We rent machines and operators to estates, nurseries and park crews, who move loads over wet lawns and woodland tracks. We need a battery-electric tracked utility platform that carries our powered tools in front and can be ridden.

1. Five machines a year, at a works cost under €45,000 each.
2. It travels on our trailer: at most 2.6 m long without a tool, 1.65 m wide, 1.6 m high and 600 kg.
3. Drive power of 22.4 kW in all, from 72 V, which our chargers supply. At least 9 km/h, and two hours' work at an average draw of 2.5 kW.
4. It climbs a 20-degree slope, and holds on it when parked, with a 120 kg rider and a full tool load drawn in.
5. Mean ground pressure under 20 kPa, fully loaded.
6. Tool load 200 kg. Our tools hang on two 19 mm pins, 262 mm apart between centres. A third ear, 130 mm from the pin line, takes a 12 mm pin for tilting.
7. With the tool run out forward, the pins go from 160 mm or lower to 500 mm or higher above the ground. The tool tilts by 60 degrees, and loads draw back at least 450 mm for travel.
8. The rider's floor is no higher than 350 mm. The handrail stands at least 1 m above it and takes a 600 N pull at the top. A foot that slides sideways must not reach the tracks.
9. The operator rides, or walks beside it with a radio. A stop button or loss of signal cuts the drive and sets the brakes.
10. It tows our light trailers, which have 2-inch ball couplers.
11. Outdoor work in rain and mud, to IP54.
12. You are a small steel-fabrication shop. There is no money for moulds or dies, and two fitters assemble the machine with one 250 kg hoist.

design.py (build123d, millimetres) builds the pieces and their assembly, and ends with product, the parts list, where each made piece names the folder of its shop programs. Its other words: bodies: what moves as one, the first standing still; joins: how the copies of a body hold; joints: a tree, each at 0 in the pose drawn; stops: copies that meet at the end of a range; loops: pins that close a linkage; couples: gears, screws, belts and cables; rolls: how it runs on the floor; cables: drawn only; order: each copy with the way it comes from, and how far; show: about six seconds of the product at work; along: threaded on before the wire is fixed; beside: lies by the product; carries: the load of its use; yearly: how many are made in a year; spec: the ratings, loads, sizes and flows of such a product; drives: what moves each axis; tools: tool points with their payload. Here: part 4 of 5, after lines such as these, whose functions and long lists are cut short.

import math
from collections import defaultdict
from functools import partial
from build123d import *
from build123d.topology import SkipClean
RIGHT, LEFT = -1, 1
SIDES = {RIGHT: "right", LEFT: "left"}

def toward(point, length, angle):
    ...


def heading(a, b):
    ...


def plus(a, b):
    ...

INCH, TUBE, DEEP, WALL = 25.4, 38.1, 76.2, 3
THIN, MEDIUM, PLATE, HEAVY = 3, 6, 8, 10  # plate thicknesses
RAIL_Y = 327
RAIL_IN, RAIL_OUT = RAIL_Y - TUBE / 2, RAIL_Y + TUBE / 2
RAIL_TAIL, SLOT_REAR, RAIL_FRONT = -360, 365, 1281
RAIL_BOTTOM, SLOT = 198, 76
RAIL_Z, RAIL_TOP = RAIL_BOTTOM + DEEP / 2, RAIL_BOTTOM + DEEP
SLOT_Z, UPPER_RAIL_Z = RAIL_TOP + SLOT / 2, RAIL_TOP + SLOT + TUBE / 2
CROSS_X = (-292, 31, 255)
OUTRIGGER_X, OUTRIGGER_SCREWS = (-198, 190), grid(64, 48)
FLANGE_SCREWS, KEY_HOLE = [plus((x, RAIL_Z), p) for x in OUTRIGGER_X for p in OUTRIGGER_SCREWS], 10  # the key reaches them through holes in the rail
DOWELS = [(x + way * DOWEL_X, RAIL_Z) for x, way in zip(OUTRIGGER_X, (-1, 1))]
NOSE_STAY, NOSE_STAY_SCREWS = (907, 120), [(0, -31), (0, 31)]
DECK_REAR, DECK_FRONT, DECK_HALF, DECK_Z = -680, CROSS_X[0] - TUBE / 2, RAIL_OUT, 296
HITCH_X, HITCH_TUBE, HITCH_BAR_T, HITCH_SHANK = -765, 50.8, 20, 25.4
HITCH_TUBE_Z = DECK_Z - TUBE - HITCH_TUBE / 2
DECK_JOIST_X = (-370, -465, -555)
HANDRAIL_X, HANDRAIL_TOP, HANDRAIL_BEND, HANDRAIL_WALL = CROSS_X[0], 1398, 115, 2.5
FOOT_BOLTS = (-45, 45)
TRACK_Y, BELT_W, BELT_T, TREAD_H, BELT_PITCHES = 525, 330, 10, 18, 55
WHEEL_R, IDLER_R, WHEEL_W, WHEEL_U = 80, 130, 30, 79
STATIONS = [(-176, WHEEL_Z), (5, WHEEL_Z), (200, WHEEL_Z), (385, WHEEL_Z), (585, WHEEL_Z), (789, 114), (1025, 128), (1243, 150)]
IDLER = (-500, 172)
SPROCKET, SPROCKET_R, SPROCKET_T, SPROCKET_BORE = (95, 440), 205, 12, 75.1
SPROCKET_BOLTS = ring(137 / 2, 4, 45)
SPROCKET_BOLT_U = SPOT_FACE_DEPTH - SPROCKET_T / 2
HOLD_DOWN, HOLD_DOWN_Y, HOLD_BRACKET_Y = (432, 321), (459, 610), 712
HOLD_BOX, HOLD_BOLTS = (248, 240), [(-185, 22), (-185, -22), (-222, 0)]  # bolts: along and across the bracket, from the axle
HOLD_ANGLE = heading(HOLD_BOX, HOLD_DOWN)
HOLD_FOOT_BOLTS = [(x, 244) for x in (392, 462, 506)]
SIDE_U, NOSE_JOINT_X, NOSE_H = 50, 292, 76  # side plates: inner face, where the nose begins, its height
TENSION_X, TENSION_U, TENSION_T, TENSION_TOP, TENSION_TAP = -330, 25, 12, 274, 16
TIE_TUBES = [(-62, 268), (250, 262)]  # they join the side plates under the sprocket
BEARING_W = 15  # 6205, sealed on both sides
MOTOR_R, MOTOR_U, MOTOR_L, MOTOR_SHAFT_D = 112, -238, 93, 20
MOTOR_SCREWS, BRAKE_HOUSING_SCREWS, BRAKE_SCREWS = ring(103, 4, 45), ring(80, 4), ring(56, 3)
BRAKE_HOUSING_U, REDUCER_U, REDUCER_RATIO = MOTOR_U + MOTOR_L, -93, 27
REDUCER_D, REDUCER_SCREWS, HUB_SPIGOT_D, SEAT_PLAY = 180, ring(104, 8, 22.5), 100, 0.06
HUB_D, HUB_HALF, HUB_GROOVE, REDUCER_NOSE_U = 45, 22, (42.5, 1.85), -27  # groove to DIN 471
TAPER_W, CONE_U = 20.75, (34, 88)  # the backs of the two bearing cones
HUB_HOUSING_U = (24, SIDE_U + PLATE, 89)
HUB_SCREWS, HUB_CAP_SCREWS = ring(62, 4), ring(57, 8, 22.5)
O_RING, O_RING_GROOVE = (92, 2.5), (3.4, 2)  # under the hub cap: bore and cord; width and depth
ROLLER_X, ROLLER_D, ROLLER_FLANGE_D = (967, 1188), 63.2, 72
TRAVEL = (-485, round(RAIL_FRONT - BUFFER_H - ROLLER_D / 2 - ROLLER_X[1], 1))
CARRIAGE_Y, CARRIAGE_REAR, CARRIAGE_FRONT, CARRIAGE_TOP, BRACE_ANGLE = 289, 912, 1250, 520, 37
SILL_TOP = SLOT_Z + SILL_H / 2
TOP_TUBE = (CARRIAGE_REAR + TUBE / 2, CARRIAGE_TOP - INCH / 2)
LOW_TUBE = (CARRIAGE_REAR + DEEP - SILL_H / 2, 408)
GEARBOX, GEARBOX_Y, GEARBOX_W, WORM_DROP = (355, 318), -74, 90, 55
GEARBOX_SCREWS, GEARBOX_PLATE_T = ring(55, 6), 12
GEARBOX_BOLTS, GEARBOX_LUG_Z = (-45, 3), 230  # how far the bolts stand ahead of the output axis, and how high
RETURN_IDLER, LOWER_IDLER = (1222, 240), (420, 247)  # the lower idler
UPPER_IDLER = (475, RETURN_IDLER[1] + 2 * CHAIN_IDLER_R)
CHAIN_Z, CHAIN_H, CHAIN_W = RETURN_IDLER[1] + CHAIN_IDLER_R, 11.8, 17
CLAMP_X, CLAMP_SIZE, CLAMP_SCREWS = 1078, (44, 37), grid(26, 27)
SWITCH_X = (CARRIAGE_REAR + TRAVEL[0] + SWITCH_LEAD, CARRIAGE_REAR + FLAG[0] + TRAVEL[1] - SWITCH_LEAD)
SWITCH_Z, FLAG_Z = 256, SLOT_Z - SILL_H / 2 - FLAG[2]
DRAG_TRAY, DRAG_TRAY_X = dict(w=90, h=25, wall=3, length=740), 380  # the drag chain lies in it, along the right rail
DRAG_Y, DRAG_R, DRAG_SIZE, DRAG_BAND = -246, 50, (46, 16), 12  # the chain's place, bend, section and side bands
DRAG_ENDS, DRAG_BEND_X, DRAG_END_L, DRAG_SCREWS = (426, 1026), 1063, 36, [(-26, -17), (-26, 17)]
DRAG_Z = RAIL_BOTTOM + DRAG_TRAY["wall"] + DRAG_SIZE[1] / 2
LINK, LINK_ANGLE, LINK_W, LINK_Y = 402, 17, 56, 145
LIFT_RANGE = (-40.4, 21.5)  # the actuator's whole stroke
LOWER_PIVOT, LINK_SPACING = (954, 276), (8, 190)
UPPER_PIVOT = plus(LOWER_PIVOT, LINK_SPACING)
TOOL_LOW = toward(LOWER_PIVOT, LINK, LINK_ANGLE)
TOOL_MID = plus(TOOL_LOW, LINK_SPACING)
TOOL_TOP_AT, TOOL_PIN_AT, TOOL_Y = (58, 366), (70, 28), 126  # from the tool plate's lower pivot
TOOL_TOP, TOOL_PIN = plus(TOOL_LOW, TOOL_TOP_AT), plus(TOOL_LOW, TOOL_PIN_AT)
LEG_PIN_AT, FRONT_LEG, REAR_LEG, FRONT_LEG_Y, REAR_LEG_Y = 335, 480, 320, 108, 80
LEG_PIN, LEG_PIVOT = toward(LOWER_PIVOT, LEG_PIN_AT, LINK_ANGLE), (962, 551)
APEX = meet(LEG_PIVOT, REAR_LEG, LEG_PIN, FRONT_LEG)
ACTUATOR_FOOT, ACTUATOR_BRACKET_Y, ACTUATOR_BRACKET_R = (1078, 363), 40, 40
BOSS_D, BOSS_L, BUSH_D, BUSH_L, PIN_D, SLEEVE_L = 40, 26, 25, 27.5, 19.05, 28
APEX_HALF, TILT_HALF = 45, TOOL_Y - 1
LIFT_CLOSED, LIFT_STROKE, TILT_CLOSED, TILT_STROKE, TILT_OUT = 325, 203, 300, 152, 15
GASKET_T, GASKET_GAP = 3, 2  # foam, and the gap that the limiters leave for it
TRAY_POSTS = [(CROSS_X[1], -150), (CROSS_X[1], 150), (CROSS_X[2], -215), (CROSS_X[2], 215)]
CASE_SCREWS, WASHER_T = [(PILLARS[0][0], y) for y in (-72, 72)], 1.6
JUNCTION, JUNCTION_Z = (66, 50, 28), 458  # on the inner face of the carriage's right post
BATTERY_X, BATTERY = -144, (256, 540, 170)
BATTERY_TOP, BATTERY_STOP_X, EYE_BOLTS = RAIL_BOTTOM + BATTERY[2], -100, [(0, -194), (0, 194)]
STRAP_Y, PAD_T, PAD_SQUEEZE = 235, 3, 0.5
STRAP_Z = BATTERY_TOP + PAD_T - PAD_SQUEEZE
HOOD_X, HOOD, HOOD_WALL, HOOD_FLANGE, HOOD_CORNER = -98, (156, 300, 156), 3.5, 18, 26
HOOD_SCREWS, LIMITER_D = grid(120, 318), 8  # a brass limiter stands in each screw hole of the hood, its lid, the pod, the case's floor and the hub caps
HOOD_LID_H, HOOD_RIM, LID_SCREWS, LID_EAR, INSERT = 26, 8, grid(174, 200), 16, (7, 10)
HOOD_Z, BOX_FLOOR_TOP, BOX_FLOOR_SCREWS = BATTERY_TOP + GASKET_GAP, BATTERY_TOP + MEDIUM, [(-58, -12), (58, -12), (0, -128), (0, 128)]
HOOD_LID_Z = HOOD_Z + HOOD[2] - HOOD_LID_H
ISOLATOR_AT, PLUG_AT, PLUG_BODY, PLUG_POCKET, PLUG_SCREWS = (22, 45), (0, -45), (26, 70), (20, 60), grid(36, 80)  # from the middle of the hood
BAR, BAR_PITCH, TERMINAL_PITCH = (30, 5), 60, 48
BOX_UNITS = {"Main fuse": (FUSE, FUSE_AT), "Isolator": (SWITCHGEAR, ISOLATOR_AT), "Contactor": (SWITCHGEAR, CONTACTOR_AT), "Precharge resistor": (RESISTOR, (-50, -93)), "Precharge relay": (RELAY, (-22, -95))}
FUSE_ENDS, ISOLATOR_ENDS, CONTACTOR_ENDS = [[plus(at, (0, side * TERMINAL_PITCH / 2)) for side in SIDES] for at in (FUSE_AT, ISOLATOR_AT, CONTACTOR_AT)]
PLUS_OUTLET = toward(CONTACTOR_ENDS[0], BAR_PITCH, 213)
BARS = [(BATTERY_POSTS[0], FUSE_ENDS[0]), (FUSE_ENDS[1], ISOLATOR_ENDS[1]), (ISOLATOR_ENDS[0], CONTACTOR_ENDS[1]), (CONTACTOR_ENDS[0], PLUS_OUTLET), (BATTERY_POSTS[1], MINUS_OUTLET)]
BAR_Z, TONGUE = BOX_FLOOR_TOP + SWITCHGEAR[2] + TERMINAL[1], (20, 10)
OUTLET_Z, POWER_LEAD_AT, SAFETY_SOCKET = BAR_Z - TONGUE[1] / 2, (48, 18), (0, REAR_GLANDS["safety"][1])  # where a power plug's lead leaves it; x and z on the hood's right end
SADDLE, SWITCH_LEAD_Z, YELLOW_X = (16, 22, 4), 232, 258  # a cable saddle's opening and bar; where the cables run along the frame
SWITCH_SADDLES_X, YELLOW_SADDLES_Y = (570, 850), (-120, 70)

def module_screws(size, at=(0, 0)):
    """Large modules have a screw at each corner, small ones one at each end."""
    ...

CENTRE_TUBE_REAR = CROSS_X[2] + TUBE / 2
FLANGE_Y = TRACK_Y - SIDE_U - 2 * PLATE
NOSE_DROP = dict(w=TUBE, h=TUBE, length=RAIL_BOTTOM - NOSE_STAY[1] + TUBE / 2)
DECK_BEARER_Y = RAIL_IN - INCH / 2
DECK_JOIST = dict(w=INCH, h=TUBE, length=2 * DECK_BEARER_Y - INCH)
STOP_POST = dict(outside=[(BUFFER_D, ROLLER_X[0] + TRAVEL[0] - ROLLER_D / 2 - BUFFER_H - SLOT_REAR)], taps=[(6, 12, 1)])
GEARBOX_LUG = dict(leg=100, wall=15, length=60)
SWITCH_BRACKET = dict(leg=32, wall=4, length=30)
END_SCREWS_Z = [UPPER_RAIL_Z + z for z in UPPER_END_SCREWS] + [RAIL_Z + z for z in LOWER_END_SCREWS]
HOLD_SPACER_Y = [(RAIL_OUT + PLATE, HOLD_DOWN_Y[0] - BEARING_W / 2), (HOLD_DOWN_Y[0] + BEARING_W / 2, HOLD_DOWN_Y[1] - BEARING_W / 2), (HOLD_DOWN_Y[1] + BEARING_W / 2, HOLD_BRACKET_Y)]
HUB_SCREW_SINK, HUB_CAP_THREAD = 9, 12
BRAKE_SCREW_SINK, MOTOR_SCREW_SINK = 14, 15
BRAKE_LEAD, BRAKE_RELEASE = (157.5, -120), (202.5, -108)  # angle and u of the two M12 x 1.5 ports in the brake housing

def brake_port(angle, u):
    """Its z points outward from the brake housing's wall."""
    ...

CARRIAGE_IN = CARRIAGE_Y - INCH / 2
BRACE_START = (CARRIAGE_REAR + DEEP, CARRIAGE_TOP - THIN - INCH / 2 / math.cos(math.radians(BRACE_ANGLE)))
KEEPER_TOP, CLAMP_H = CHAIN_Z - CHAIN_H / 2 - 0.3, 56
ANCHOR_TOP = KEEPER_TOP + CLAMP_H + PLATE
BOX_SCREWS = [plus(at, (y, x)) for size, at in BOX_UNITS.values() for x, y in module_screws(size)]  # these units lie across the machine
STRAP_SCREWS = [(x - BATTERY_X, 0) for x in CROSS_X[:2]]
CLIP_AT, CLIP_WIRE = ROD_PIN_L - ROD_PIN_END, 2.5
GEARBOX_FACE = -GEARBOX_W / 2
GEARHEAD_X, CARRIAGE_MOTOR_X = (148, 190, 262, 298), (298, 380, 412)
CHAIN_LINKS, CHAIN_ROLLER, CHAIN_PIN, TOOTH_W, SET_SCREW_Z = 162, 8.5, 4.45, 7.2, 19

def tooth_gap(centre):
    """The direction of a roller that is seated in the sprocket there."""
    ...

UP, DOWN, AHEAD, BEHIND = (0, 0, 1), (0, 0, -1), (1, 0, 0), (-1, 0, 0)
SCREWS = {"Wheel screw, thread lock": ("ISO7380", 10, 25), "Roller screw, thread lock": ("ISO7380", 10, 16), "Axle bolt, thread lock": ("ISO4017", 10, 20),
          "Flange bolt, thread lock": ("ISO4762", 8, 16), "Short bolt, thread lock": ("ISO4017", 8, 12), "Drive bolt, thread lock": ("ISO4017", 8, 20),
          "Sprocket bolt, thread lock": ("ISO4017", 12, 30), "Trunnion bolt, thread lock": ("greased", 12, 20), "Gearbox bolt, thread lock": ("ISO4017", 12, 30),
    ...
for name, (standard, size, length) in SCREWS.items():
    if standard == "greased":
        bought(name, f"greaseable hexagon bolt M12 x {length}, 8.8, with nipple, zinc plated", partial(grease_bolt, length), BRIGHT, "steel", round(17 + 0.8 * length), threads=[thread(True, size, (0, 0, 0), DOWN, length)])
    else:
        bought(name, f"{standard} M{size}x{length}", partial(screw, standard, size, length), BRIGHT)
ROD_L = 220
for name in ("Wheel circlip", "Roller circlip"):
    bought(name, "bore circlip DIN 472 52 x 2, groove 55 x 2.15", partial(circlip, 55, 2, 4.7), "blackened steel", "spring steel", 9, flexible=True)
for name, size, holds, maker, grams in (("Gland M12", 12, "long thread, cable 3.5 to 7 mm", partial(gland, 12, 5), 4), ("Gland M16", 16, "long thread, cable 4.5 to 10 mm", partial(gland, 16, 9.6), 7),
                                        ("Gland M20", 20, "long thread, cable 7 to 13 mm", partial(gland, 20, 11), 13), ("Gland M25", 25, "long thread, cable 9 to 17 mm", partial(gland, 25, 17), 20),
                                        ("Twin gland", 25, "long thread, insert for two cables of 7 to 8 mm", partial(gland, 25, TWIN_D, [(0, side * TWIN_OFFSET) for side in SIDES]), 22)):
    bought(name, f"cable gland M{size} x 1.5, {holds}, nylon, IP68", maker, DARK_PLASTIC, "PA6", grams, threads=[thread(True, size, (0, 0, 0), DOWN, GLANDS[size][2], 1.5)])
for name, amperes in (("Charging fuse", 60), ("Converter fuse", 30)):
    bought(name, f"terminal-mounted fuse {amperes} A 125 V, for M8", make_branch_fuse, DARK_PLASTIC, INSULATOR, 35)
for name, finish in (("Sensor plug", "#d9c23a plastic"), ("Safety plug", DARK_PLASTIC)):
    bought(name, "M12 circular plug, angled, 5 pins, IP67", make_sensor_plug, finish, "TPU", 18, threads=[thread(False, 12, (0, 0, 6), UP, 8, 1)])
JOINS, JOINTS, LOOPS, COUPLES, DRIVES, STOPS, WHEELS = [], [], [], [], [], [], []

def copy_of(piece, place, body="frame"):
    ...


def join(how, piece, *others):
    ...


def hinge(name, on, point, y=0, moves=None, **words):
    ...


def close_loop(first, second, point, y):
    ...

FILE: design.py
class Stage:
    """Steps of assembly; a stage is built aside, and then fitted to a larger one."""

    def __init__(self, name, body="frame"):
        self.name, self.body, self.steps = name, body, []

    def step(self, names, way=None, **words):
        self.steps.append({"put": list(names), **({"from": list(way), "travel": 60} if way else {}), **words})
        return names

    def put_all(self, piece, places, way=None, body=None, **words):
        length = {"travel": SCREWS[piece][2] + 2} if piece in SCREWS else {}
        return self.step([copy_of(piece, place, body or self.body) for place in places], way, **{**length, **words})

    def put_singly(self, piece, places, way, **words):
        for place in places:
            self.put(piece, place, way, **words)

    def put(self, piece, place, way=None, body=None, **words):
        return self.put_all(piece, [place], way, body, **words)[0]

    def joined(self, how, piece, place, way, *others, **words):
        name = self.put(piece, place, way, **words)
        join(how, name, *others)
        return name

    def weld(self, piece, place, way, *others, **words):
        return self.joined("weld", piece, place, way, *others, **words)

    def fit(self, stage, way=None, **words):
        self.steps.append({"group": stage.name, "steps": stage.steps})
        self.step(["@" + stage.name], way, **words)


def out(side):
    return 0, side, 0


def flat(side, y, thickness, at=(0, 0), angle=0):
    """A plate that stands in side view, from y to y + thickness on that side."""
    return Pos(at[0], y + thickness if side > 0 else -y, at[1]) * Rot(0, -angle, 0) * Rot(90, 0, 0)


def axial(at, y, facing, angle=0):
    """A round piece on a cross axis; its z points to the side that it is facing."""
    return Pos(at[0], y, at[1]) * Rot(0, -angle, 0) * Rot(-90 * facing, 0, 0)


def crosswise(x, y, z, facing=LEFT):
    """A tube that runs across from y."""
    return Pos(x, y, z) * Rot(0, 0, 90 * facing)


def upright(x, y, z):
    return Pos(x, y, z) * Rot(0, -90, 0)


def end_on(x, y, z, facing=1):
    """A piece whose z points forward (1) or back (-1), and whose y points up."""
    return Plane(origin=(x, y, z), x_dir=(0, facing, 0), z_dir=(facing, 0, 0)).location


def each(place, points, z=0, over=False):
    return [place * Pos(*point, z) * Rot(180 * over, 0, 0) for point in points]

def main_frame():
    frame = Stage("main frame")
    rails = {RIGHT: frame.put("Lower rail", Pos(RAIL_TAIL, -RAIL_Y, RAIL_Z))}
    members = [frame.weld("Cross member", crosswise(x, -RAIL_IN, RAIL_Z), out(LEFT), rails[RIGHT]) for x in CROSS_X]
    rails[LEFT] = frame.weld("Lower rail", Pos(RAIL_TAIL, RAIL_Y, RAIL_Z), out(LEFT), *members)
    centre = frame.weld("Centre tube", Pos(CENTRE_TUBE_REAR, 0, RAIL_BOTTOM + TUBE / 2), AHEAD, members[2])
    heel = (CENTRE_TUBE_REAR, GEARBOX_Y + GEARBOX_FACE - GEARBOX_PLATE_T, GEARBOX_LUG_Z + GEARBOX_LUG["length"] / 2)
    frame.weld("Gearbox lug", Plane(origin=heel, x_dir=DOWN, z_dir=out(RIGHT)).location, AHEAD, members[2])
    tray = frame.weld("Battery tray", Pos((CROSS_X[0] + CROSS_X[1]) / 2, 0, RAIL_BOTTOM - THIN), DOWN, *members[:2])
    stops = [end_on(BATTERY_X + BATTERY[0] / 2 + 1, 0, RAIL_BOTTOM), *[flat(side, BATTERY[1] / 2 + 1, MEDIUM, (BATTERY_STOP_X, RAIL_BOTTOM)) for side in SIDES]]
    join("weld", tray, *frame.put_all("Battery stop", stops, UP))
    for x, member in zip(CROSS_X[:2], members):
        join("weld", member, *frame.put_all("Strap post", [Pos(x, side * STRAP_Y, RAIL_TOP) for side in SIDES], UP))
    join("weld", members[2], *frame.put_all("Cable saddle", [flat(LEFT, y, MEDIUM, (CROSS_X[2], RAIL_TOP)) for y in YELLOW_SADDLES_Y], UP))
    join("weld", rails[LEFT], *frame.put_all("Cable saddle", [end_on(x, RAIL_IN, SWITCH_LEAD_Z) * Rot(0, 0, 90) for x in SWITCH_SADDLES_X], out(RIGHT)))
    frame.weld("Drag chain tray", Pos(DRAG_TRAY_X, DRAG_TRAY["w"] / 2 - RAIL_IN, RAIL_BOTTOM), out(LEFT), rails[RIGHT])
    for x, y in TRAY_POSTS:
        frame.weld("Tray post", Pos(x, y, RAIL_TOP), UP, members[CROSS_X.index(x)])
    for x in SWITCH_X:
        frame.weld("Switch bracket", Pos(x - SWITCH_BRACKET["length"] / 2, RAIL_IN, SWITCH_Z) * Rot(180, 0, 0), out(RIGHT), rails[LEFT])
    bearers = []
    for side, rail in rails.items():
        y = side * RAIL_Y
        join("weld", rail, *frame.put_all("Upright rail sleeve", [Pos(HANDRAIL_X + x, y, RAIL_BOTTOM) for x in FOOT_BOLTS], UP, travel=80))
        join("weld", rail, *frame.put_all("Cross rail sleeve", [axial(p, side * RAIL_IN, side) for p in HOLD_FOOT_BOLTS], out(side)))
        frame.weld("Return lug", flat(side, TUBE / 2, MEDIUM, RETURN_IDLER), out(side), centre)
        frame.weld("Idler arm", flat(side, TUBE / 2, MEDIUM, UPPER_IDLER), out(side), centre, members[2])
        frame.weld("Lower rail plug", end_on(RAIL_FRONT - HEAVY, y, RAIL_Z), AHEAD, rail)
        frame.weld("Rail strip", Pos(SLOT_REAR, y, RAIL_TOP), UP, rail)
        back = frame.weld("Rail back plate", end_on(SLOT_REAR - MEDIUM, y, RAIL_TOP), UP, rail)
        frame.weld("Rail gusset", flat(side, RAIL_Y - PLATE / 2, PLATE, (SLOT_REAR - MEDIUM, RAIL_TOP)), BEHIND, rail, back)
        frame.weld("Stop post", end_on(SLOT_REAR, y, SLOT_Z), AHEAD, back)
        top = Stage(f"{SIDES[side]} upper rail")
        upper = top.put("Upper rail", Pos(SLOT_REAR, y, UPPER_RAIL_Z))
        top.weld("Upper rail plug", end_on(RAIL_FRONT - HEAVY, y, UPPER_RAIL_Z), AHEAD, upper)
        top.weld("Rail strip", Pos(SLOT_REAR, y, RAIL_TOP + SLOT - MEDIUM), DOWN, upper)
        frame.fit(top, UP)
        join("weld", upper, back)
        for x in OUTRIGGER_X:
            arm = frame.weld("Outrigger", crosswise(x, side * RAIL_OUT, RAIL_Z, side), out(side), rail)
            frame.weld("Outrigger flange", flat(side, FLANGE_Y, PLATE, (x, RAIL_Z)), out(side), arm)
        drop = frame.weld("Nose drop", upright(NOSE_STAY[0], y, RAIL_BOTTOM - NOSE_DROP["length"]), DOWN, rail)
        arm = frame.weld("Nose outrigger", crosswise(NOSE_STAY[0], side * RAIL_OUT, NOSE_STAY[1], side), out(side), drop)
        frame.weld("Nose flange", flat(side, FLANGE_Y, PLATE, NOSE_STAY), out(side), arm)
        bearers.append(frame.weld("Deck bearer", Pos(DECK_REAR + TUBE, side * DECK_BEARER_Y, DECK_Z - TUBE / 2), BEHIND, rail, members[0]))
        frame.weld("Deck gusset", flat(side, DECK_BEARER_Y - PLATE / 2, PLATE, (DECK_FRONT, DECK_Z - TUBE)), DOWN, bearers[-1], members[0])
    tail = frame.weld("Deck tail tube", crosswise(DECK_REAR + TUBE / 2, -DECK_HALF, DECK_Z - TUBE / 2), BEHIND, *bearers)
    draw = frame.weld("Draw tube", Pos(DECK_REAR, 0, HITCH_TUBE_Z), DOWN, tail, members[0])
    frame.weld("Hitch bar", Pos(HITCH_X, 0, HITCH_TUBE_Z - HITCH_TUBE / 2 - HITCH_BAR_T), DOWN, draw)
    joists = [frame.weld("Deck joist", crosswise(x, -DECK_JOIST["length"] / 2, DECK_Z - TUBE / 2), UP, *bearers, draw) for x in DECK_JOIST_X]
    deck = frame.weld("Deck", Pos(0, 0, DECK_Z), UP, tail, *bearers, *joists)
    for side, rail in rails.items():
        frame.weld("Deck guard", flat(side, RAIL_OUT, MEDIUM), out(side), deck, rail, tail)
    return frame


def wheel_set(piece, name, at, y, facing):
    """A wheel with its bearing, on a hinge of its own. Gives the stage and the wheel."""
    stage, place = Stage(name, name), axial(at, y, facing)
    disc = stage.put(piece, place)
    hub = stage.joined("press", "Wheel hub", place, out(-facing), disc)
    rings = [copy_of("Wheel bearing inner ring", place * Pos(0, 0, -BEARING_W / 2)), copy_of("Wheel bearing outer ring", place * Pos(0, 0, -BEARING_W / 2), name)]
    stage.step(rings, out(facing))
    join("press", rings[1], hub)
    stage.joined("snap", "Wheel circlip", place * Pos(0, 0, BEARING_W / 2), out(facing), hub)
    hinge(name, "frame", at, y)
    return stage, disc


def track_frame(side):
    """Two side plates and their noses, welded to the dead axles."""
    frame, middle = Stage(f"{SIDES[side]} track frame"), side * TRACK_Y
    inner_y, outer_y = TRACK_Y - SIDE_U - PLATE, TRACK_Y + SIDE_U
    inner = [frame.put("Inner side plate", flat(side, inner_y, PLATE))]
    inner.append(frame.weld("Inner nose plate", flat(side, inner_y, PLATE), AHEAD, inner[0]))
    axles = [frame.weld("Wheel axle", axial(at, middle, side), out(side), inner[at[0] > NOSE_JOINT_X]) for at in STATIONS]
    stop = frame.weld("Tension block", end_on(TENSION_X - TENSION_T / 2, middle, IDLER[1]), out(side), inner[0])
    ties = [frame.weld("Tie tube", axial(at, middle, side), out(side), inner[0]) for at in TIE_TUBES]
    outer = frame.weld("Outer side plate", flat(side, outer_y, PLATE), out(side), stop, *ties, *axles[:3])
    frame.weld("Outer nose plate", flat(side, outer_y, PLATE), out(side), outer, *axles[3:])
    frame.weld("Hub stay", flat(side, outer_y + PLATE, PLATE), out(side), outer)
    box = frame.weld("Hold-down box", crosswise(HOLD_BOX[0], side * (outer_y + PLATE), HOLD_BOX[1], side), out(side), outer)
    frame.weld("Hold-down box cap", flat(side, HOLD_BRACKET_Y - HEAVY, HEAVY, HOLD_BOX), out(side), box)
    join("press", inner[0], *frame.put_all("Dowel", [axial(at, side * FLANGE_Y, side) for at in DOWELS], out(-side)))
    return frame


def track_drive(unit, side):
    """Sprocket, hub cartridge, reducer, brake and motor. Gives the sprocket."""
    name, axis = SIDES[side], axial(SPROCKET, side * TRACK_Y, side)
    turning, rotor, outward, inward = f"{name} sprocket", f"{name} motor rotor", out(side), out(-side)
    sprocket = Stage(turning, turning)
    web = sprocket.put("Sprocket", axis)
    sprocket.put("Sprocket hub", axis, outward)
    sprocket.put_all("Washer M12", each(axis, SPROCKET_BOLTS, SPROCKET_BOLT_U, True), inward)
    sprocket.put_all("Sprocket bolt, thread lock", each(axis, SPROCKET_BOLTS, SPROCKET_BOLT_U - 2.5, True), inward)
    hub = Stage(f"{name} hub", turning)
    housing = hub.put("Hub housing", axis, body="frame")
    seats = [axis * Pos(0, 0, CONE_U[0] + TAPER_W) * Rot(180, 0, 0), axis * Pos(0, 0, CONE_U[1] - TAPER_W)]
    cones = []
    for seat, way in zip(seats, (inward, outward)):
        cup, cone = hub.step([copy_of("Hub bearing cup", seat), copy_of("Hub bearing cone", seat, turning)], way)
        join("press", cup, housing)
        cones.append(cone)
    hub.joined("press", "Hub seal", axis * Pos(0, 0, HUB_HOUSING_U[0] + 0.5), inward, housing, body="frame")
    shaft = hub.joined("press", "Hub shaft", axis, inward, *cones, travel=80)
    hub.put("Hub lock nut", axis * Pos(0, 0, CONE_U[1]), outward)
    unit.fit(sprocket, UP, travel=340)
    unit.fit(hub, outward, travel=150)
    unit.put_all("Hub screw, thread lock", each(axis, HUB_SCREWS, HUB_HOUSING_U[2] - HUB_SCREW_SINK), outward)
    unit.joined("snap", "Hub circlip", axis * Pos(0, 0, 0.05 - HUB_HALF - HUB_GROOVE[1]), inward, shaft, body=turning)
    cap = Stage(f"{name} hub cap")
    shell = cap.put("Hub cap", axis * Pos(0, 0, HUB_HOUSING_U[2]))
    join("press", shell, *cap.put_all("Limiter", each(axis, HUB_CAP_SCREWS, HUB_HOUSING_U[2]), inward))
    cap.put("Hub cap O-ring", axis * Pos(0, 0, HUB_HOUSING_U[2] + O_RING_GROOVE[1] - O_RING[1] / 2), inward)
    unit.fit(cap, outward)
    unit.put_all("Hub cap screw", each(axis, HUB_CAP_SCREWS, HUB_HOUSING_U[2] + 4), outward)
    _, sun, carrier = unit.step([copy_of("Reducer", axis), copy_of("Reducer input", axis, rotor), copy_of("Reducer output", axis, turning)], inward, travel=60)
    unit.put_all("Drive bolt, thread lock", each(axis, REDUCER_SCREWS, -SIDE_U - PLATE - 12, True), inward)
    brake = axis * Pos(0, 0, REDUCER_U) * Rot(180, 0, 0)
    unit.step([copy_of("Brake", brake), copy_of("Brake disc", brake, rotor)], inward)
    unit.put_all("Brake screw, thread lock", each(brake, BRAKE_SCREWS, 42), inward)
    unit.put("Brake housing", axis, inward)
    unit.put_all("Brake housing screw, thread lock", each(axis, BRAKE_HOUSING_SCREWS, BRAKE_HOUSING_U + BRAKE_SCREW_SINK, True), inward)
    for piece, port, travel in (("Gland M12", BRAKE_LEAD, 16), ("Brake release", BRAKE_RELEASE, 36)):
        seat = axis * brake_port(*port)
        unit.put(piece, seat, Plane(seat).z_dir, travel=travel)
    motor = unit.step([copy_of("Track motor", axis), copy_of("Track motor stator", axis), copy_of("Track motor rotor", axis, rotor)], inward, travel=80)
    unit.put_all("Motor screw, thread lock", each(axis, MOTOR_SCREWS, MOTOR_U + MOTOR_SCREW_SINK, True), inward)
    hinge(f"{name} track", "frame", SPROCKET, side * TRACK_Y, turning)
    hinge(rotor, "frame", SPROCKET, side * (TRACK_Y + MOTOR_U))
    COUPLES.append({"follows": rotor, "drive": f"{name} track", "ratio": REDUCER_RATIO, "between": [sun, carrier], "unit": True})
    DRIVES.append({"joint": f"{name} track", "by": motor[1:], "rated": 800, "peak": 1100, "speed": 780, "brake": True})
    return web


WRAPPED = (0, 1, 5, 6, 8)


def track(machine, side):
    name, middle, outward = SIDES[side], side * TRACK_Y, out(side)
    unit, running = Stage(f"{name} track unit"), {}
    unit.fit(track_frame(side))
    web = track_drive(unit, side)
    tensioner, rods = Stage(f"{name} tensioner"), [(u, 0) for u in (-TENSION_U, TENSION_U)]
    tensioner.put("Idler axle", axial(IDLER, middle, side))
    tensioner.put_all("Tension rod, thread lock", each(end_on(IDLER[0] - 18 + ROD_L, middle, IDLER[1]), rods), AHEAD)
    tensioner.put_all("Tension nut", each(end_on(TENSION_X - TENSION_T / 2, middle, IDLER[1], -1), rods), AHEAD, travel=60)
    unit.fit(tensioner, BEHIND, travel=240)
    unit.put_all("Tension nut", each(end_on(TENSION_X + TENSION_T / 2, middle, IDLER[1]), rods), AHEAD, travel=30)
    unit.put("Tension cover", Pos(TENSION_X, middle, TENSION_TOP), UP)
    for piece, z in (("Cover stud, thread lock", SCREWS["Cover stud, thread lock"][2] - TENSION_TAP + 2), ("Washer M8", THIN), ("Lock nut M8", THIN + WASHER_T)):
        unit.put(piece, Pos(TENSION_X, middle, TENSION_TOP + z), UP)
    for facing, row in ((side, "outer"), (-side, "inner")):
        y = middle + facing * WHEEL_U
        for k, at in enumerate([IDLER, *STATIONS]):
            stage, disc = wheel_set("Road wheel" if k else "Rear idler", f"{name} {row} " + (f"wheel {k}" if k else "idler"), at, y, facing)
            unit.fit(stage, out(facing))
            if k in WRAPPED:
                running[stage.name] = disc
        unit.put_all("Wheel cap", [axial(at, y + facing * BEARING_W / 2, facing) for at in [IDLER, *STATIONS]], out(facing))
        unit.put_all("Wheel screw, thread lock", [axial(at, y + facing * (BEARING_W / 2 + 8), facing) for at in [IDLER, *STATIONS]], out(facing))
    machine.fit(unit, outward, travel=200)
    screws = FLANGE_SCREWS + [plus(NOSE_STAY, p) for p in NOSE_STAY_SCREWS]
    machine.put_singly("Flange bolt, thread lock", [axial(p, side * FLANGE_Y, -side) for p in screws], out(-side), travel=60)
    # The endless belt is worked on from the side, with the idler slid forward; it runs round, though it is listed with the frame
    belt = machine.put("Track belt", Pos(0, middle, 0), in_place="wound")
    COUPLES.extend({"follows": joint, "drive": f"{name} track", "between": [disc, web], "belt": belt} for joint, disc in running.items())
    WHEELS.append([f"{name} outer wheel 1", running[f"{name} outer wheel 1"]])

    hold, weldment = Stage(f"{name} hold-down"), Stage(f"{name} hold-down arm")
    foot = weldment.put("Hold-down foot", flat(side, RAIL_OUT, PLATE, HOLD_DOWN))
    weldment.weld("Hold-down axle", axial(HOLD_DOWN, side * RAIL_OUT, side), outward, foot)
    hold.fit(weldment)
    hold.put("Hold-down collar", axial(HOLD_DOWN, side * HOLD_SPACER_Y[0][0], side), outward, travel=370)
    for y, row, spacer in zip(HOLD_DOWN_Y, ("inner", "outer"), ("Hold-down spacer", "Hold-down sleeve")):
        stage, disc = wheel_set("Road wheel", f"{name} {row} hold-down wheel", HOLD_DOWN, side * y, side)
        hold.fit(stage, outward, travel=280)
        COUPLES.append({"follows": stage.name, "drive": f"{name} track", "between": [disc, web], "belt": belt, "crossed": True})
        hold.put(spacer, axial(HOLD_DOWN, side * (y + BEARING_W / 2), side), outward, travel=280)
    machine.fit(hold, (1, 0, 1))
    machine.put_all("Washer M8", [axial(p, side * RAIL_IN, -side) for p in HOLD_FOOT_BOLTS], out(-side))
    machine.put_all("Hold-down foot screw", [axial(p, side * (RAIL_IN - WASHER_T), -side) for p in HOLD_FOOT_BOLTS], out(-side))
    bracket = axial(HOLD_DOWN, side * HOLD_BRACKET_Y, side, HOLD_ANGLE)
    machine.put("Hold-down bracket", bracket, outward)
    machine.put_all("Short bolt, thread lock", each(bracket, HOLD_BOLTS, THIN), outward)
    machine.put("Axle bolt, thread lock", bracket * Pos(0, 0, THIN), outward)


def pinned(stage, piece, at, half, way):
    """A headed pin through two plates, half to each side of the middle, and its clip."""
    pin = stage.put(piece, axial(at, half, RIGHT), out(LEFT), travel=2 * half + 8)
    stage.joined("snap", "Pin clip", axial(at, -half - 0.8, RIGHT, heading((0, 0), (-way[0], -way[2]))), way, pin, travel=25)


def chain_drive(machine):
    """Gearmotor and the two idlers beside it. Gives the drive sprocket, the gearmotor's two parts and the idlers."""
    idlers = {"lower idler": machine.put("Chain idler", axial(LOWER_IDLER, 0, RIGHT, tooth_gap(LOWER_IDLER)), UP, "lower idler")}
    pinned(machine, "Idler pin", LOWER_IDLER, TUBE / 2 + MEDIUM, UP)
    tensioner, cheek = Stage("chain tensioner"), TUBE / 2 + MEDIUM
    idlers["upper idler"] = tensioner.put("Tension idler", axial(UPPER_IDLER, 0, RIGHT, tooth_gap(UPPER_IDLER)), body="upper idler")
    tensioner.put("Idler sleeve", axial(UPPER_IDLER, -TUBE / 2, LEFT), out(LEFT))
    machine.fit(tensioner, (1, 0, 1))
    for side, piece in ((RIGHT, "Idler bolt"), (LEFT, "Lock nut M12")):
        machine.put("Washer M12", axial(UPPER_IDLER, side * cheek, side), out(side))
        machine.put(piece, axial(UPPER_IDLER, side * (cheek + 2.5), side), out(side))
    unit, place, turning = Stage("gearmotor"), Pos(GEARBOX[0], GEARBOX_Y, GEARBOX[1]), "chain drive"
    case = [copy_of(piece, place) for piece in ("Worm gearbox", "Gearhead flange", "Gearhead ring", "Motor flange", "Carriage motor", "Motor end bell")]
    shaft = copy_of("Gearbox shaft", place, turning)
    unit.step([*case, shaft])
    face = GEARBOX_Y + GEARBOX_FACE
    unit.put("Gearbox plate", flat(RIGHT, -face, GEARBOX_PLATE_T, GEARBOX), out(RIGHT))
    unit.put_all("Gearbox screw, thread lock", [axial(plus(GEARBOX, p), face - GEARBOX_PLATE_T, RIGHT) for p in GEARBOX_SCREWS], out(RIGHT))
    sprocket, _ = unit.step([copy_of(piece, axial(GEARBOX, 0, RIGHT), turning) for piece in ("Drive sprocket", "Torque limiter")], out(LEFT))
    unit.put("Set screw, thread lock", Pos(GEARBOX[0], -SET_SCREW_Z, GEARBOX[1] + 12.5 + 16), UP, turning)
    machine.fit(unit, UP, travel=220)
    seats = [axial((GEARBOX[0] + x, GEARBOX_LUG_Z), face - GEARBOX_PLATE_T - GEARBOX_LUG["wall"], RIGHT) for x in GEARBOX_BOLTS]
    machine.put_all("Washer M12", seats, out(RIGHT), travel=20)
    machine.put_all("Gearbox bolt, thread lock", [seat * Pos(0, 0, 2.5) for seat in seats], out(RIGHT))
    tie = end_on(GEARBOX[0] + sum(GEARHEAD_X[1:3]) / 2, GEARBOX_Y, GEARBOX[1] - WORM_DROP) * Rot(0, 0, 250)
    machine.joined("tie", "Long cable tie", tie, None, case[2], in_place="tied")
    hinge(turning, "frame", GEARBOX)
    return sprocket, [case[4], shaft], idlers


def close_chain(machine, sprocket, idlers):
    """With the carriage in: the return idler, and the chain. Gives the chain."""
    idlers["return idler"] = machine.put("Chain idler", axial(RETURN_IDLER, 0, RIGHT, tooth_gap(RETURN_IDLER)), AHEAD, "return idler")
    pinned(machine, "Idler pin", RETURN_IDLER, TUBE / 2 + MEDIUM, UP)
    # The chain is threaded over the slackened keeper and closed with a connecting link; it runs round, though it is listed with the frame
    chain = machine.put("Chain", axial((0, 0), 0, RIGHT), in_place="threaded")
    for (name, idler), at in zip(idlers.items(), (LOWER_IDLER, UPPER_IDLER, RETURN_IDLER)):
        hinge(name, "frame", at)
        COUPLES.append({"follows": name, "drive": "chain drive", "between": [idler, sprocket], "belt": chain, **({"crossed": True} if at == UPPER_IDLER else {})})
    return chain


def carriage_frame():
    """Gives the weldment, and the comb that the chain pulls."""
    frame, posts = Stage("carriage frame", "carriage"), []
    tubes = [frame.put("Top cross tube", crosswise(TOP_TUBE[0], -CARRIAGE_IN, TOP_TUBE[1]))]
    for side in SIDES:
        cheek, y = Stage(f"{SIDES[side]} carriage side", "carriage"), side * CARRIAGE_Y
        sill = cheek.put("Carriage sill", Pos(CARRIAGE_REAR, y, SLOT_Z))
        posts.append(cheek.weld("Carriage post", upright(CARRIAGE_REAR + DEEP / 2, y, SILL_TOP) * Rot(90 + 90 * side, 0, 0), UP, sill))
        cheek.weld("Post cap", Pos(CARRIAGE_REAR + DEEP / 2, y, CARRIAGE_TOP - THIN), UP, posts[-1])
        cheek.weld("Carriage brace", Pos(BRACE_START[0], y, BRACE_START[1]) * Rot(0, BRACE_ANGLE, 0), UP, sill, posts[-1])
        join("weld", sill, *cheek.put_all("Roller stub", [axial((x, SLOT_Z), side * CARRIAGE_IN, side) for x in ROLLER_X], out(side)))
        if side == LEFT:
            cheek.weld("Switch flag", Pos(CARRIAGE_REAR, y, FLAG_Z), DOWN, sill)
        else:
            cheek.weld("Drag chain lug", Pos(DRAG_ENDS[1], DRAG_Y, DRAG_Z + 2 * DRAG_R + DRAG_SIZE[1] / 2), out(LEFT), sill)
        frame.fit(cheek, out(side))
        join("weld", posts[-1], tubes[0])
    tubes.append(frame.weld("Low cross tube", crosswise(LOW_TUBE[0], -CARRIAGE_IN, LOW_TUBE[1]), AHEAD, *posts))
    brackets = []
    for side in SIDES:
        frame.weld("Inner pivot plate", flat(side, TOOL_Y, HEAVY, LOWER_PIVOT), BEHIND, *tubes)
        frame.weld("Outer pivot plate", flat(side, TOOL_Y + HEAVY + SLEEVE_L, HEAVY, LOWER_PIVOT), BEHIND, *tubes)
        brackets.append(frame.weld("Actuator bracket", flat(side, ACTUATOR_BRACKET_Y, HEAVY, ACTUATOR_FOOT), AHEAD, *tubes))
        frame.weld("Actuator boss", axial(ACTUATOR_FOOT, side * ACTUATOR_BRACKET_Y, -side), AHEAD, brackets[-1])
        middle = REAR_LEG_Y + HEAVY / 2
        lugs = [frame.weld("Leg lug", flat(side, y, HEAVY, LEG_PIVOT), AHEAD, tubes[0]) for y in (middle - SLEEVE_L / 2 - HEAVY, middle + SLEEVE_L / 2)]
        frame.weld("Lug back", end_on(CARRIAGE_REAR, side * middle, CARRIAGE_TOP), BEHIND, *lugs)
    anchor = frame.weld("Anchor plate", Pos(CLAMP_X, 0, ANCHOR_TOP - PLATE), DOWN, *brackets)
    return frame, frame.weld("Chain comb", flat(LEFT, -MEDIUM / 2, MEDIUM, (CLAMP_X, CHAIN_Z)), DOWN, anchor)


def link(piece, name, side, y, start, angle, bosses):
    """A link with its welded bosses and their bushes; bosses: (point, the y of its middle)."""
    stage = Stage(name, name)
    bar = stage.put(piece, flat(side, y, HEAVY, start, angle))
    rings = stage.put_all("Pivot boss", [axial(at, side * (middle - BOSS_L / 2), side) for at, middle in bosses], out(side))
    join("weld", bar, *rings)
    if piece == "Lower arm":
        stage.weld("Pivot collar", axial(LEG_PIN, side * (y - HEAVY), side), out(-side), bar)
    for boss, bush in zip(rings, stage.put_all("Pivot bush", [axial(at, side * (middle - BUSH_L / 2), side) for at, middle in bosses], out(side))):
        join("press", bush, boss)
    return stage

def linkage(stage):
    """Parallel links, A-frame and both actuators, on the carriage."""
    link_mid, rear_mid = LINK_Y + HEAVY / 2, REAR_LEG_Y + HEAVY / 2
    leg_low, leg_high = LINK_Y - HEAVY - SLEEVE_L / 2, rear_mid + SLEEVE_L

    def sleeve_in(part, at, middle, side, body):
        part.put("Pivot sleeve", axial(at, side * (middle - SLEEVE_L / 2), side), out(side), body)

    def bolt_up(at, side, body, bolt, head_y, head_washer, nut_y=None, nut_washer="Washer M12"):
        thick = {"Washer M12": 2.5, "Pivot washer": 3}
        stage.put(head_washer, axial(at, side * head_y, side), out(side), body, travel=10)
        stage.put(bolt, axial(at, side * (head_y + thick[head_washer]), side), out(side), body, travel=SCREWS[bolt][2] + 2)
        if nut_y:
            stage.put(nut_washer, axial(at, side * nut_y, -side), out(-side), body, travel=22)
            stage.put("Lock nut M12", axial(at, side * (nut_y - thick[nut_washer]), -side), out(-side), body, travel=20)

    def trunnion(body, bar, at, angle):
        part = Stage(body + " trunnion", body)
        part.put(bar, axial(at, 0, LEFT, angle - 90))
        return part

    def ram(part, name, cylinder, body, foot, angle, length, loop_up):
        """The actuator's rod goes up into the trunnion bar, and a clevis pin holds it."""
        place = Pos(foot[0], 0, foot[1]) * Rot(0, 90 - angle, 0)
        eye, across = place * Pos(0, 0, length), toward((0, 0), 1, angle - 90)
        pair = part.step([copy_of(f"{name} actuator", place, cylinder), copy_of(f"{name} rod", eye, body), copy_of(f"{name} sensor", place, cylinder)], (across[1], 0, -across[0]))[:2]
        seat, loop = eye * Pos(-TUBE / 2, 0, 0) * Rot(0, 90, 0) * Rot(0, 0, 90 + 90 * loop_up), toward((0, 0), loop_up, angle)
        pin = part.put("Rod pin", seat, (-across[0], 0, -across[1]))
        part.joined("clamp", "Hairpin clip", seat * Pos(0, 0, CLIP_AT), (loop[0], 0, loop[1]), pin, travel=18.5)
        return pair

    arms = []
    for side, name in SIDES.items():
        for piece, body, pivot, end in (("Lower arm", f"{name} lower arm", LOWER_PIVOT, TOOL_LOW), ("Upper link", f"{name} upper link", UPPER_PIVOT, TOOL_MID)):
            part = link(piece, body, side, LINK_Y, pivot, LINK_ANGLE, [(pivot, link_mid), (end, link_mid)])
            sleeve_in(part, pivot, link_mid, side, "carriage")
            sleeve_in(part, end, link_mid, side, f"{name} tool plate")
            arms.append((part, pivot, side))
            if body == "right lower arm":
                hinge("lift", "carriage", pivot, side * link_mid, body, axis=[0, -1, 0], range=list(LIFT_RANGE))
            else:
                hinge(body, "carriage", pivot, side * link_mid)

    slope = heading(ACTUATOR_FOOT, APEX)
    frame = trunnion("apex", "Apex block", APEX, slope)
    lift_unit = ram(frame, "Lift", "lift cylinder", "apex", ACTUATOR_FOOT, slope, math.dist(ACTUATOR_FOOT, APEX), 1)
    for side, name in SIDES.items():
        leg = link("Rear leg", f"{name} rear leg", side, REAR_LEG_Y, LEG_PIVOT, heading(LEG_PIVOT, APEX), [(LEG_PIVOT, rear_mid), (APEX, rear_mid)])
        sleeve_in(leg, LEG_PIVOT, rear_mid, side, "carriage")
        frame.fit(leg, out(side))
        leg = link("Front leg", f"{name} front leg", side, FRONT_LEG_Y, LEG_PIN, heading(LEG_PIN, APEX), [(LEG_PIN, leg_low), (APEX, leg_high)])
        sleeve_in(leg, LEG_PIN, leg_low, side, f"{name} lower arm")
        frame.fit(leg, out(side))
        frame.put("Pivot washer", axial(APEX, side * (leg_high + SLEEVE_L / 2), side), out(side))
        frame.put("Trunnion bolt, thread lock", axial(APEX, side * (leg_high + SLEEVE_L / 2 + 3), side), out(side))
        hinge(f"{name} rear leg", "carriage", LEG_PIVOT, side * rear_mid)
        hinge(f"{name} front leg", f"{name} lower arm", LEG_PIN, side * leg_low)
        close_loop(f"{name} rear leg", "apex", APEX, side * rear_mid)
        close_loop(f"{name} front leg", "apex", APEX, side * leg_high)
    stage.fit(frame, AHEAD, travel=450)
    pinned(stage, "Actuator pin", ACTUATOR_FOOT, ACTUATOR_BRACKET_Y + HEAVY, UP)
    for part, pivot, side in arms:
        stage.fit(part, AHEAD, travel=90)
        bolt_up(pivot, side, "carriage", "Rear pivot bolt, thread lock", link_mid + SLEEVE_L / 2 + HEAVY, "Washer M12")
    hinge("lift cylinder", "carriage", ACTUATOR_FOOT)
    rod_way = toward((0, 0), 1, slope)
    JOINTS.append({"name": "lift stroke", "type": "slide", "on": "lift cylinder", "moves": "apex", "at": [APEX[0], 0, APEX[1]], "axis": [rod_way[0], 0, rod_way[1]]})
    DRIVES.append({"joint": "lift", "by": lift_unit, "rated": 1900, "peak": 1900, "speed": 8, "brake": True})  # its load-holding valves are the brake
    for side, name in SIDES.items():
        bolt_up(LEG_PIVOT, side, "carriage", "Leg pivot bolt", rear_mid + SLEEVE_L / 2 + HEAVY, "Washer M12", rear_mid - SLEEVE_L / 2 - HEAVY)
        bolt_up(LEG_PIN, side, f"{name} lower arm", "Leg pivot bolt", LINK_Y + HEAVY, "Washer M12", leg_low - SLEEVE_L / 2, "Pivot washer")

    head, top_mid = trunnion("tilt bar", "Tilt bar", TOOL_TOP, 90), TILT_HALF + SLEEVE_L / 2
    tilt_unit = ram(head, "Tilt", "tilt cylinder", "tilt bar", (TOOL_TOP[0], TOOL_TOP[1] - TILT_CLOSED - TILT_OUT), 90, TILT_CLOSED + TILT_OUT, -1)
    for side, name in SIDES.items():
        head.fit(link("Tool plate", f"{name} tool plate", side, TOOL_Y, TOOL_LOW, 0, [(TOOL_TOP, top_mid), (TOOL_PIN, TOOL_Y + HEAVY / 2)]), out(side))
        head.put("Pivot washer", axial(TOOL_TOP, side * (TILT_HALF + SLEEVE_L), side), out(side))
        head.put("Trunnion bolt, thread lock", axial(TOOL_TOP, side * (TILT_HALF + SLEEVE_L + 3), side), out(side))
        hinge(f"{name} tool plate", f"{name} lower arm", TOOL_LOW, side * link_mid)
        close_loop(f"{name} upper link", f"{name} tool plate", TOOL_MID, side * link_mid)
    stage.fit(head, AHEAD, travel=120)
    for side, name in SIDES.items():
        for at in (TOOL_LOW, TOOL_MID):
            bolt_up(at, side, f"{name} tool plate", "Front pivot bolt", link_mid + SLEEVE_L / 2, "Pivot washer", TOOL_Y)
    # With no tool on, the tilt actuator hangs from its bar; a tool's ear takes its foot eye and swings it. The tilt axis is listed as its stroke
    hinge("tilt swing", "right tool plate", TOOL_TOP, -top_mid, "tilt bar", holds_by="load", range=[-25, 8])
    close_loop("left tool plate", "tilt bar", TOOL_TOP, top_mid)
    JOINTS.append({"name": "tilt", "type": "slide", "on": "tilt bar", "moves": "tilt cylinder", "at": [TOOL_TOP[0], 0, TOOL_TOP[1]], "axis": list(DOWN), "range": [-TILT_OUT, TILT_STROKE - TILT_OUT]})
    STOPS.extend({"joint": "tilt", "at": end, "between": tilt_unit} for end in JOINTS[-1]["range"])
    DRIVES.append({"joint": "tilt", "by": tilt_unit, "rated": 10000, "peak": 10000, "speed": 30, "brake": True})  # its load-holding valves are the brake


def carriage(machine):
    sprocket, gearmotor, idlers = chain_drive(machine)
    rear_buffers = machine.put_all("Buffer", [end_on(SLOT_REAR + STOP_POST["outside"][0][1], side * RAIL_Y, SLOT_Z) for side in SIDES], AHEAD, travel=12)
    machine.put_all("Limit switch", [Pos(x, CARRIAGE_Y, SWITCH_Z - SWITCH_BRACKET["wall"]) for x in SWITCH_X], DOWN, travel=40)
    unit, rollers = Stage("carriage unit", "carriage"), []
    weldment, comb = carriage_frame()
    unit.fit(weldment)
    under = Pos(CLAMP_X, 0, KEEPER_TOP)
    unit.put_all("Keeper spacer", each(under, CLAMP_SCREWS), DOWN)
    unit.put("Chain keeper", under * Pos(0, 0, -MEDIUM), DOWN)
    unit.put_all("Clamp screw, thread lock", each(under, CLAMP_SCREWS, -MEDIUM, True), DOWN)
    for side in SIDES:
        for x, which in zip(ROLLER_X, ("rear", "front")):
            name, place = f"{SIDES[side]} {which} roller", axial((x, SLOT_Z), side * RAIL_Y, side)
            roller = Stage(name, name)
            rollers.append(roller.put("Carriage roller", place))
            for z in (0, -BEARING_W):
                rings = roller.step([copy_of("Roller bearing inner ring", place * Pos(0, 0, z), "carriage"), copy_of("Roller bearing outer ring", place * Pos(0, 0, z), name)], out(-side))
                join("press", rings[1], rollers[-1])
            roller.joined("snap", "Roller circlip", place * Pos(0, 0, -BEARING_W) * Rot(180, 0, 0), out(-side), rollers[-1])
            unit.fit(roller, out(side))
            unit.put("Roller washer", place * Pos(0, 0, BEARING_W), out(side))
            unit.put("Roller screw, thread lock", place * Pos(0, 0, BEARING_W + 2.5), out(side))
            hinge(name, "carriage", (x, SLOT_Z), side * RAIL_Y)
    box = axial((CARRIAGE_REAR + DEEP / 2, JUNCTION_Z), -CARRIAGE_IN, LEFT, 90)
    unit.put("Junction box", box, out(LEFT))
    unit.put_all("Junction screw", each(box, module_screws(JUNCTION), 4), out(LEFT))
    ends = (Pos(DRAG_ENDS[0], DRAG_Y, DRAG_Z - DRAG_SIZE[1] / 2), Pos(DRAG_ENDS[1], DRAG_Y, DRAG_Z + 2 * DRAG_R + DRAG_SIZE[1] / 2) * Rot(180, 0, 0))
    for stage, end, way in zip((machine, unit), ends, (UP, DOWN)):
        stage.put("Drag chain end", end, way)
        stage.put_all("Small screw", each(end, DRAG_SCREWS, 3), way)
    linkage(unit)
    machine.fit(unit, AHEAD, travel=420)
    chain = close_chain(machine, sprocket, idlers)
    front_buffers = []
    for side in SIDES:
        stop, face = Stage(f"{SIDES[side]} rail end"), end_on(RAIL_FRONT, side * RAIL_Y, SLOT_Z)
        stop.put("Rail end plate", face)
        front_buffers.append(stop.put("Buffer", face * Rot(180, 0, 0), BEHIND))
        machine.fit(stop, AHEAD)
        machine.put_all("Washer M8", each(face, [(0, z - SLOT_Z) for z in END_SCREWS_Z], PLATE), AHEAD)
        machine.put_all("Cover screw, thread lock", each(face, [(0, z - SLOT_Z) for z in END_SCREWS_Z], PLATE + 1.6), AHEAD)
    # The board lets the lift go under 0, by its stroke sensor, only while the front switch is covered, and lets the carriage leave that switch only with the lift at 0 or over:
    # there the tilt actuator clears the chain at any length. Under 0 the tracks run at 1 m/s at most, and stop if the limiter slips and the flag leaves the switch.
    JOINTS.insert(0, {"name": "carriage", "type": "slide", "on": "frame", "moves": "carriage", "at": [sum(ROLLER_X) / 2, 0, SLOT_Z], "axis": list(AHEAD), "range": list(TRAVEL)})
    STOPS.extend([{"joint": "carriage", "at": TRAVEL[0], "between": [rollers[0], rear_buffers[0]]}, {"joint": "carriage", "at": TRAVEL[1], "between": [rollers[1], front_buffers[0]]}])
    COUPLES.insert(0, {"follows": "chain drive", "drive": "carriage", "between": [sprocket, comb], "belt": chain})
    DRIVES.append({"joint": "carriage", "by": gearmotor, "rated": 2200, "peak": 3500, "speed": 125, "brake": True})  # the self-locking worm is the brake


def screwed_down(stage, piece, size, at, z, screw_piece="Module screw, thread lock"):
    stage.put(piece, Pos(*at, z), UP, travel=170)
    seats = each(Pos(0, 0, z + 4), module_screws(size, at))
    if SCREWS[screw_piece][1] == 5:  # the washers keep the tips off the heat sinks
        stage.put_all("Washer M5", seats, UP)
        seats = [seat * Pos(0, 0, 1) for seat in seats]
    stage.put_all(screw_piece, seats, UP)


def through_panel(stage, pieces, place, way, panel):
    stage.step([copy_of(piece, place) for piece in pieces], way)
    stage.put("Panel nut", place * Pos(0, 0, -panel - 6), tuple(-w for w in way), travel=36)


def on_hood(point):
    return plus((HOOD_X, 0), point)


def socket_in_wall(stage, piece, size, place, wall):
    way = Plane(place).z_dir
    socket = stage.put(piece, place, way)
    stage.put(f"Gland nut M{size}", place * Pos(0, 0, -wall) * Rot(180, 0, 0), -way, travel=45)
    return socket


def hood_end(side, x, z):
    """On an end wall of the hood: z points outward, and y up."""
    return Plane(origin=(HOOD_X + x, side * HOOD[1] / 2, z), x_dir=(-side, 0, 0), z_dir=out(side)).location


def supply(machine):
    pack = Stage("battery")
    battery = pack.put("Battery", Pos(BATTERY_X, 0, RAIL_BOTTOM))
    pack.put_all("Eye bolt", each(Pos(BATTERY_X, 0, BATTERY_TOP), EYE_BOLTS), UP)
    machine.fit(pack, UP, travel=320)
    straps = [Pos(BATTERY_X, side * STRAP_Y, STRAP_Z) for side in SIDES]
    for place in straps:
        pad = machine.put("Battery pad", place * Pos(0, 0, -PAD_T), UP)
        machine.joined("glue", "Battery strap", place, UP, pad)
    machine.put_all("Drive bolt, thread lock", [p for place in straps for p in each(place, STRAP_SCREWS, MEDIUM)], UP)
    floor, base = Stage("power box floor"), Pos(HOOD_X, 0, BATTERY_TOP)
    floor.put("Power box floor", base)
    for piece, (_, at) in BOX_UNITS.items():
        floor.put(piece, Pos(*on_hood(at), BOX_FLOOR_TOP) * Rot(0, 0, 90), UP)
    floor.put_all("Washer M5", each(base, BOX_SCREWS, MEDIUM + 4), UP)
    floor.put_all("Box screw, thread lock", each(base, BOX_SCREWS, MEDIUM + 5), UP)
    machine.fit(floor, UP, travel=80)
    machine.put_all("Floor screw, thread lock", each(base, BOX_FLOOR_SCREWS, MEDIUM), UP)
    machine.joined("glue", "Hood gasket", base, UP, battery, travel=150)
    hood, rim = Stage("hood"), Pos(HOOD_X, 0, HOOD_LID_Z - GASKET_GAP)
    shell = hood.put("Power box hood", Pos(HOOD_X, 0, HOOD_Z))
    join("press", shell, *hood.put_all("Long limiter", each(base, HOOD_SCREWS), DOWN), *hood.put_all("Lid insert", each(rim, LID_SCREWS), UP))
    hood.joined("glue", "Lid gasket", rim, UP, shell)
    outlets, safety = {side: hood_end(side, PLUS_OUTLET[0], OUTLET_Z) for side in SIDES}, hood_end(RIGHT, *SAFETY_SOCKET)
    sockets = [socket_in_wall(hood, "Power socket", 25, place, HOOD_WALL) for place in outlets.values()]
    socket_in_wall(hood, "Sensor socket", 16, safety, HOOD_WALL)
    machine.fit(hood, UP, travel=150)
    machine.put_all("Washer M6", each(Pos(HOOD_X, 0, HOOD_Z), HOOD_SCREWS, 4), UP)
    machine.put_all("Hood screw", each(Pos(HOOD_X, 0, HOOD_Z), HOOD_SCREWS, 4 + WASHER_T), UP)
    level, terminals = Pos(HOOD_X, 0, BAR_Z), [end for bar in BARS for end in bar]
    machine.put_all("Bus bar", [level * Pos(*a) * Rot(0, 0, heading(a, b)) * Pos(BAR_PITCH / 2, 0) for a, b in BARS], UP, travel=100)
    machine.put("Charging fuse", level * Pos(*FUSE_ENDS[1], BAR[1]), UP)
    machine.put_all("Terminal washer", each(level, [end for end in terminals if end != FUSE_ENDS[1]], BAR[1]), UP)
    machine.put_all("Terminal bolt", each(level, terminals, BAR[1] + WASHER_T), UP)
    cover, top = Stage("hood lid"), HOOD_Z + HOOD[2]
    lid, charging = cover.put("Hood lid", Pos(HOOD_X, 0, HOOD_LID_Z)), Pos(*on_hood(PLUG_AT), top)
    join("press", lid, *cover.put_all("Long limiter", each(rim, LID_SCREWS), DOWN))
    through_panel(cover, ["Isolator key"], Pos(*on_hood(ISOLATOR_AT), top), UP, HOOD_WALL)
    inlet = cover.put("Charging socket", charging, UP)
    cover.put_all("Panel screw", each(charging, PLUG_SCREWS, 4), UP)
    cover.put_all("Washer M4", each(charging, PLUG_SCREWS, -HOOD_WALL, True), DOWN)
    cover.put_all("Lock nut M4", each(charging, PLUG_SCREWS, -HOOD_WALL - 0.8, True), DOWN)
    cover.joined("snap", "Charging plug", charging, UP, inlet, travel=30)
    machine.fit(cover, UP)
    machine.put_all("Washer M6", each(rim, LID_SCREWS, GASKET_GAP + 4), UP)
    machine.put_all("Hood screw", each(rim, LID_SCREWS, GASKET_GAP + 4 + WASHER_T), UP)
    for (side, place), socket in zip(outlets.items(), sockets):
        machine.joined("snap", "Power plug", place * Rot(0, 0, 90 + 90 * side), out(side), socket, travel=30)
    machine.put("Safety plug", safety * Rot(0, 0, 90), out(RIGHT), travel=20)
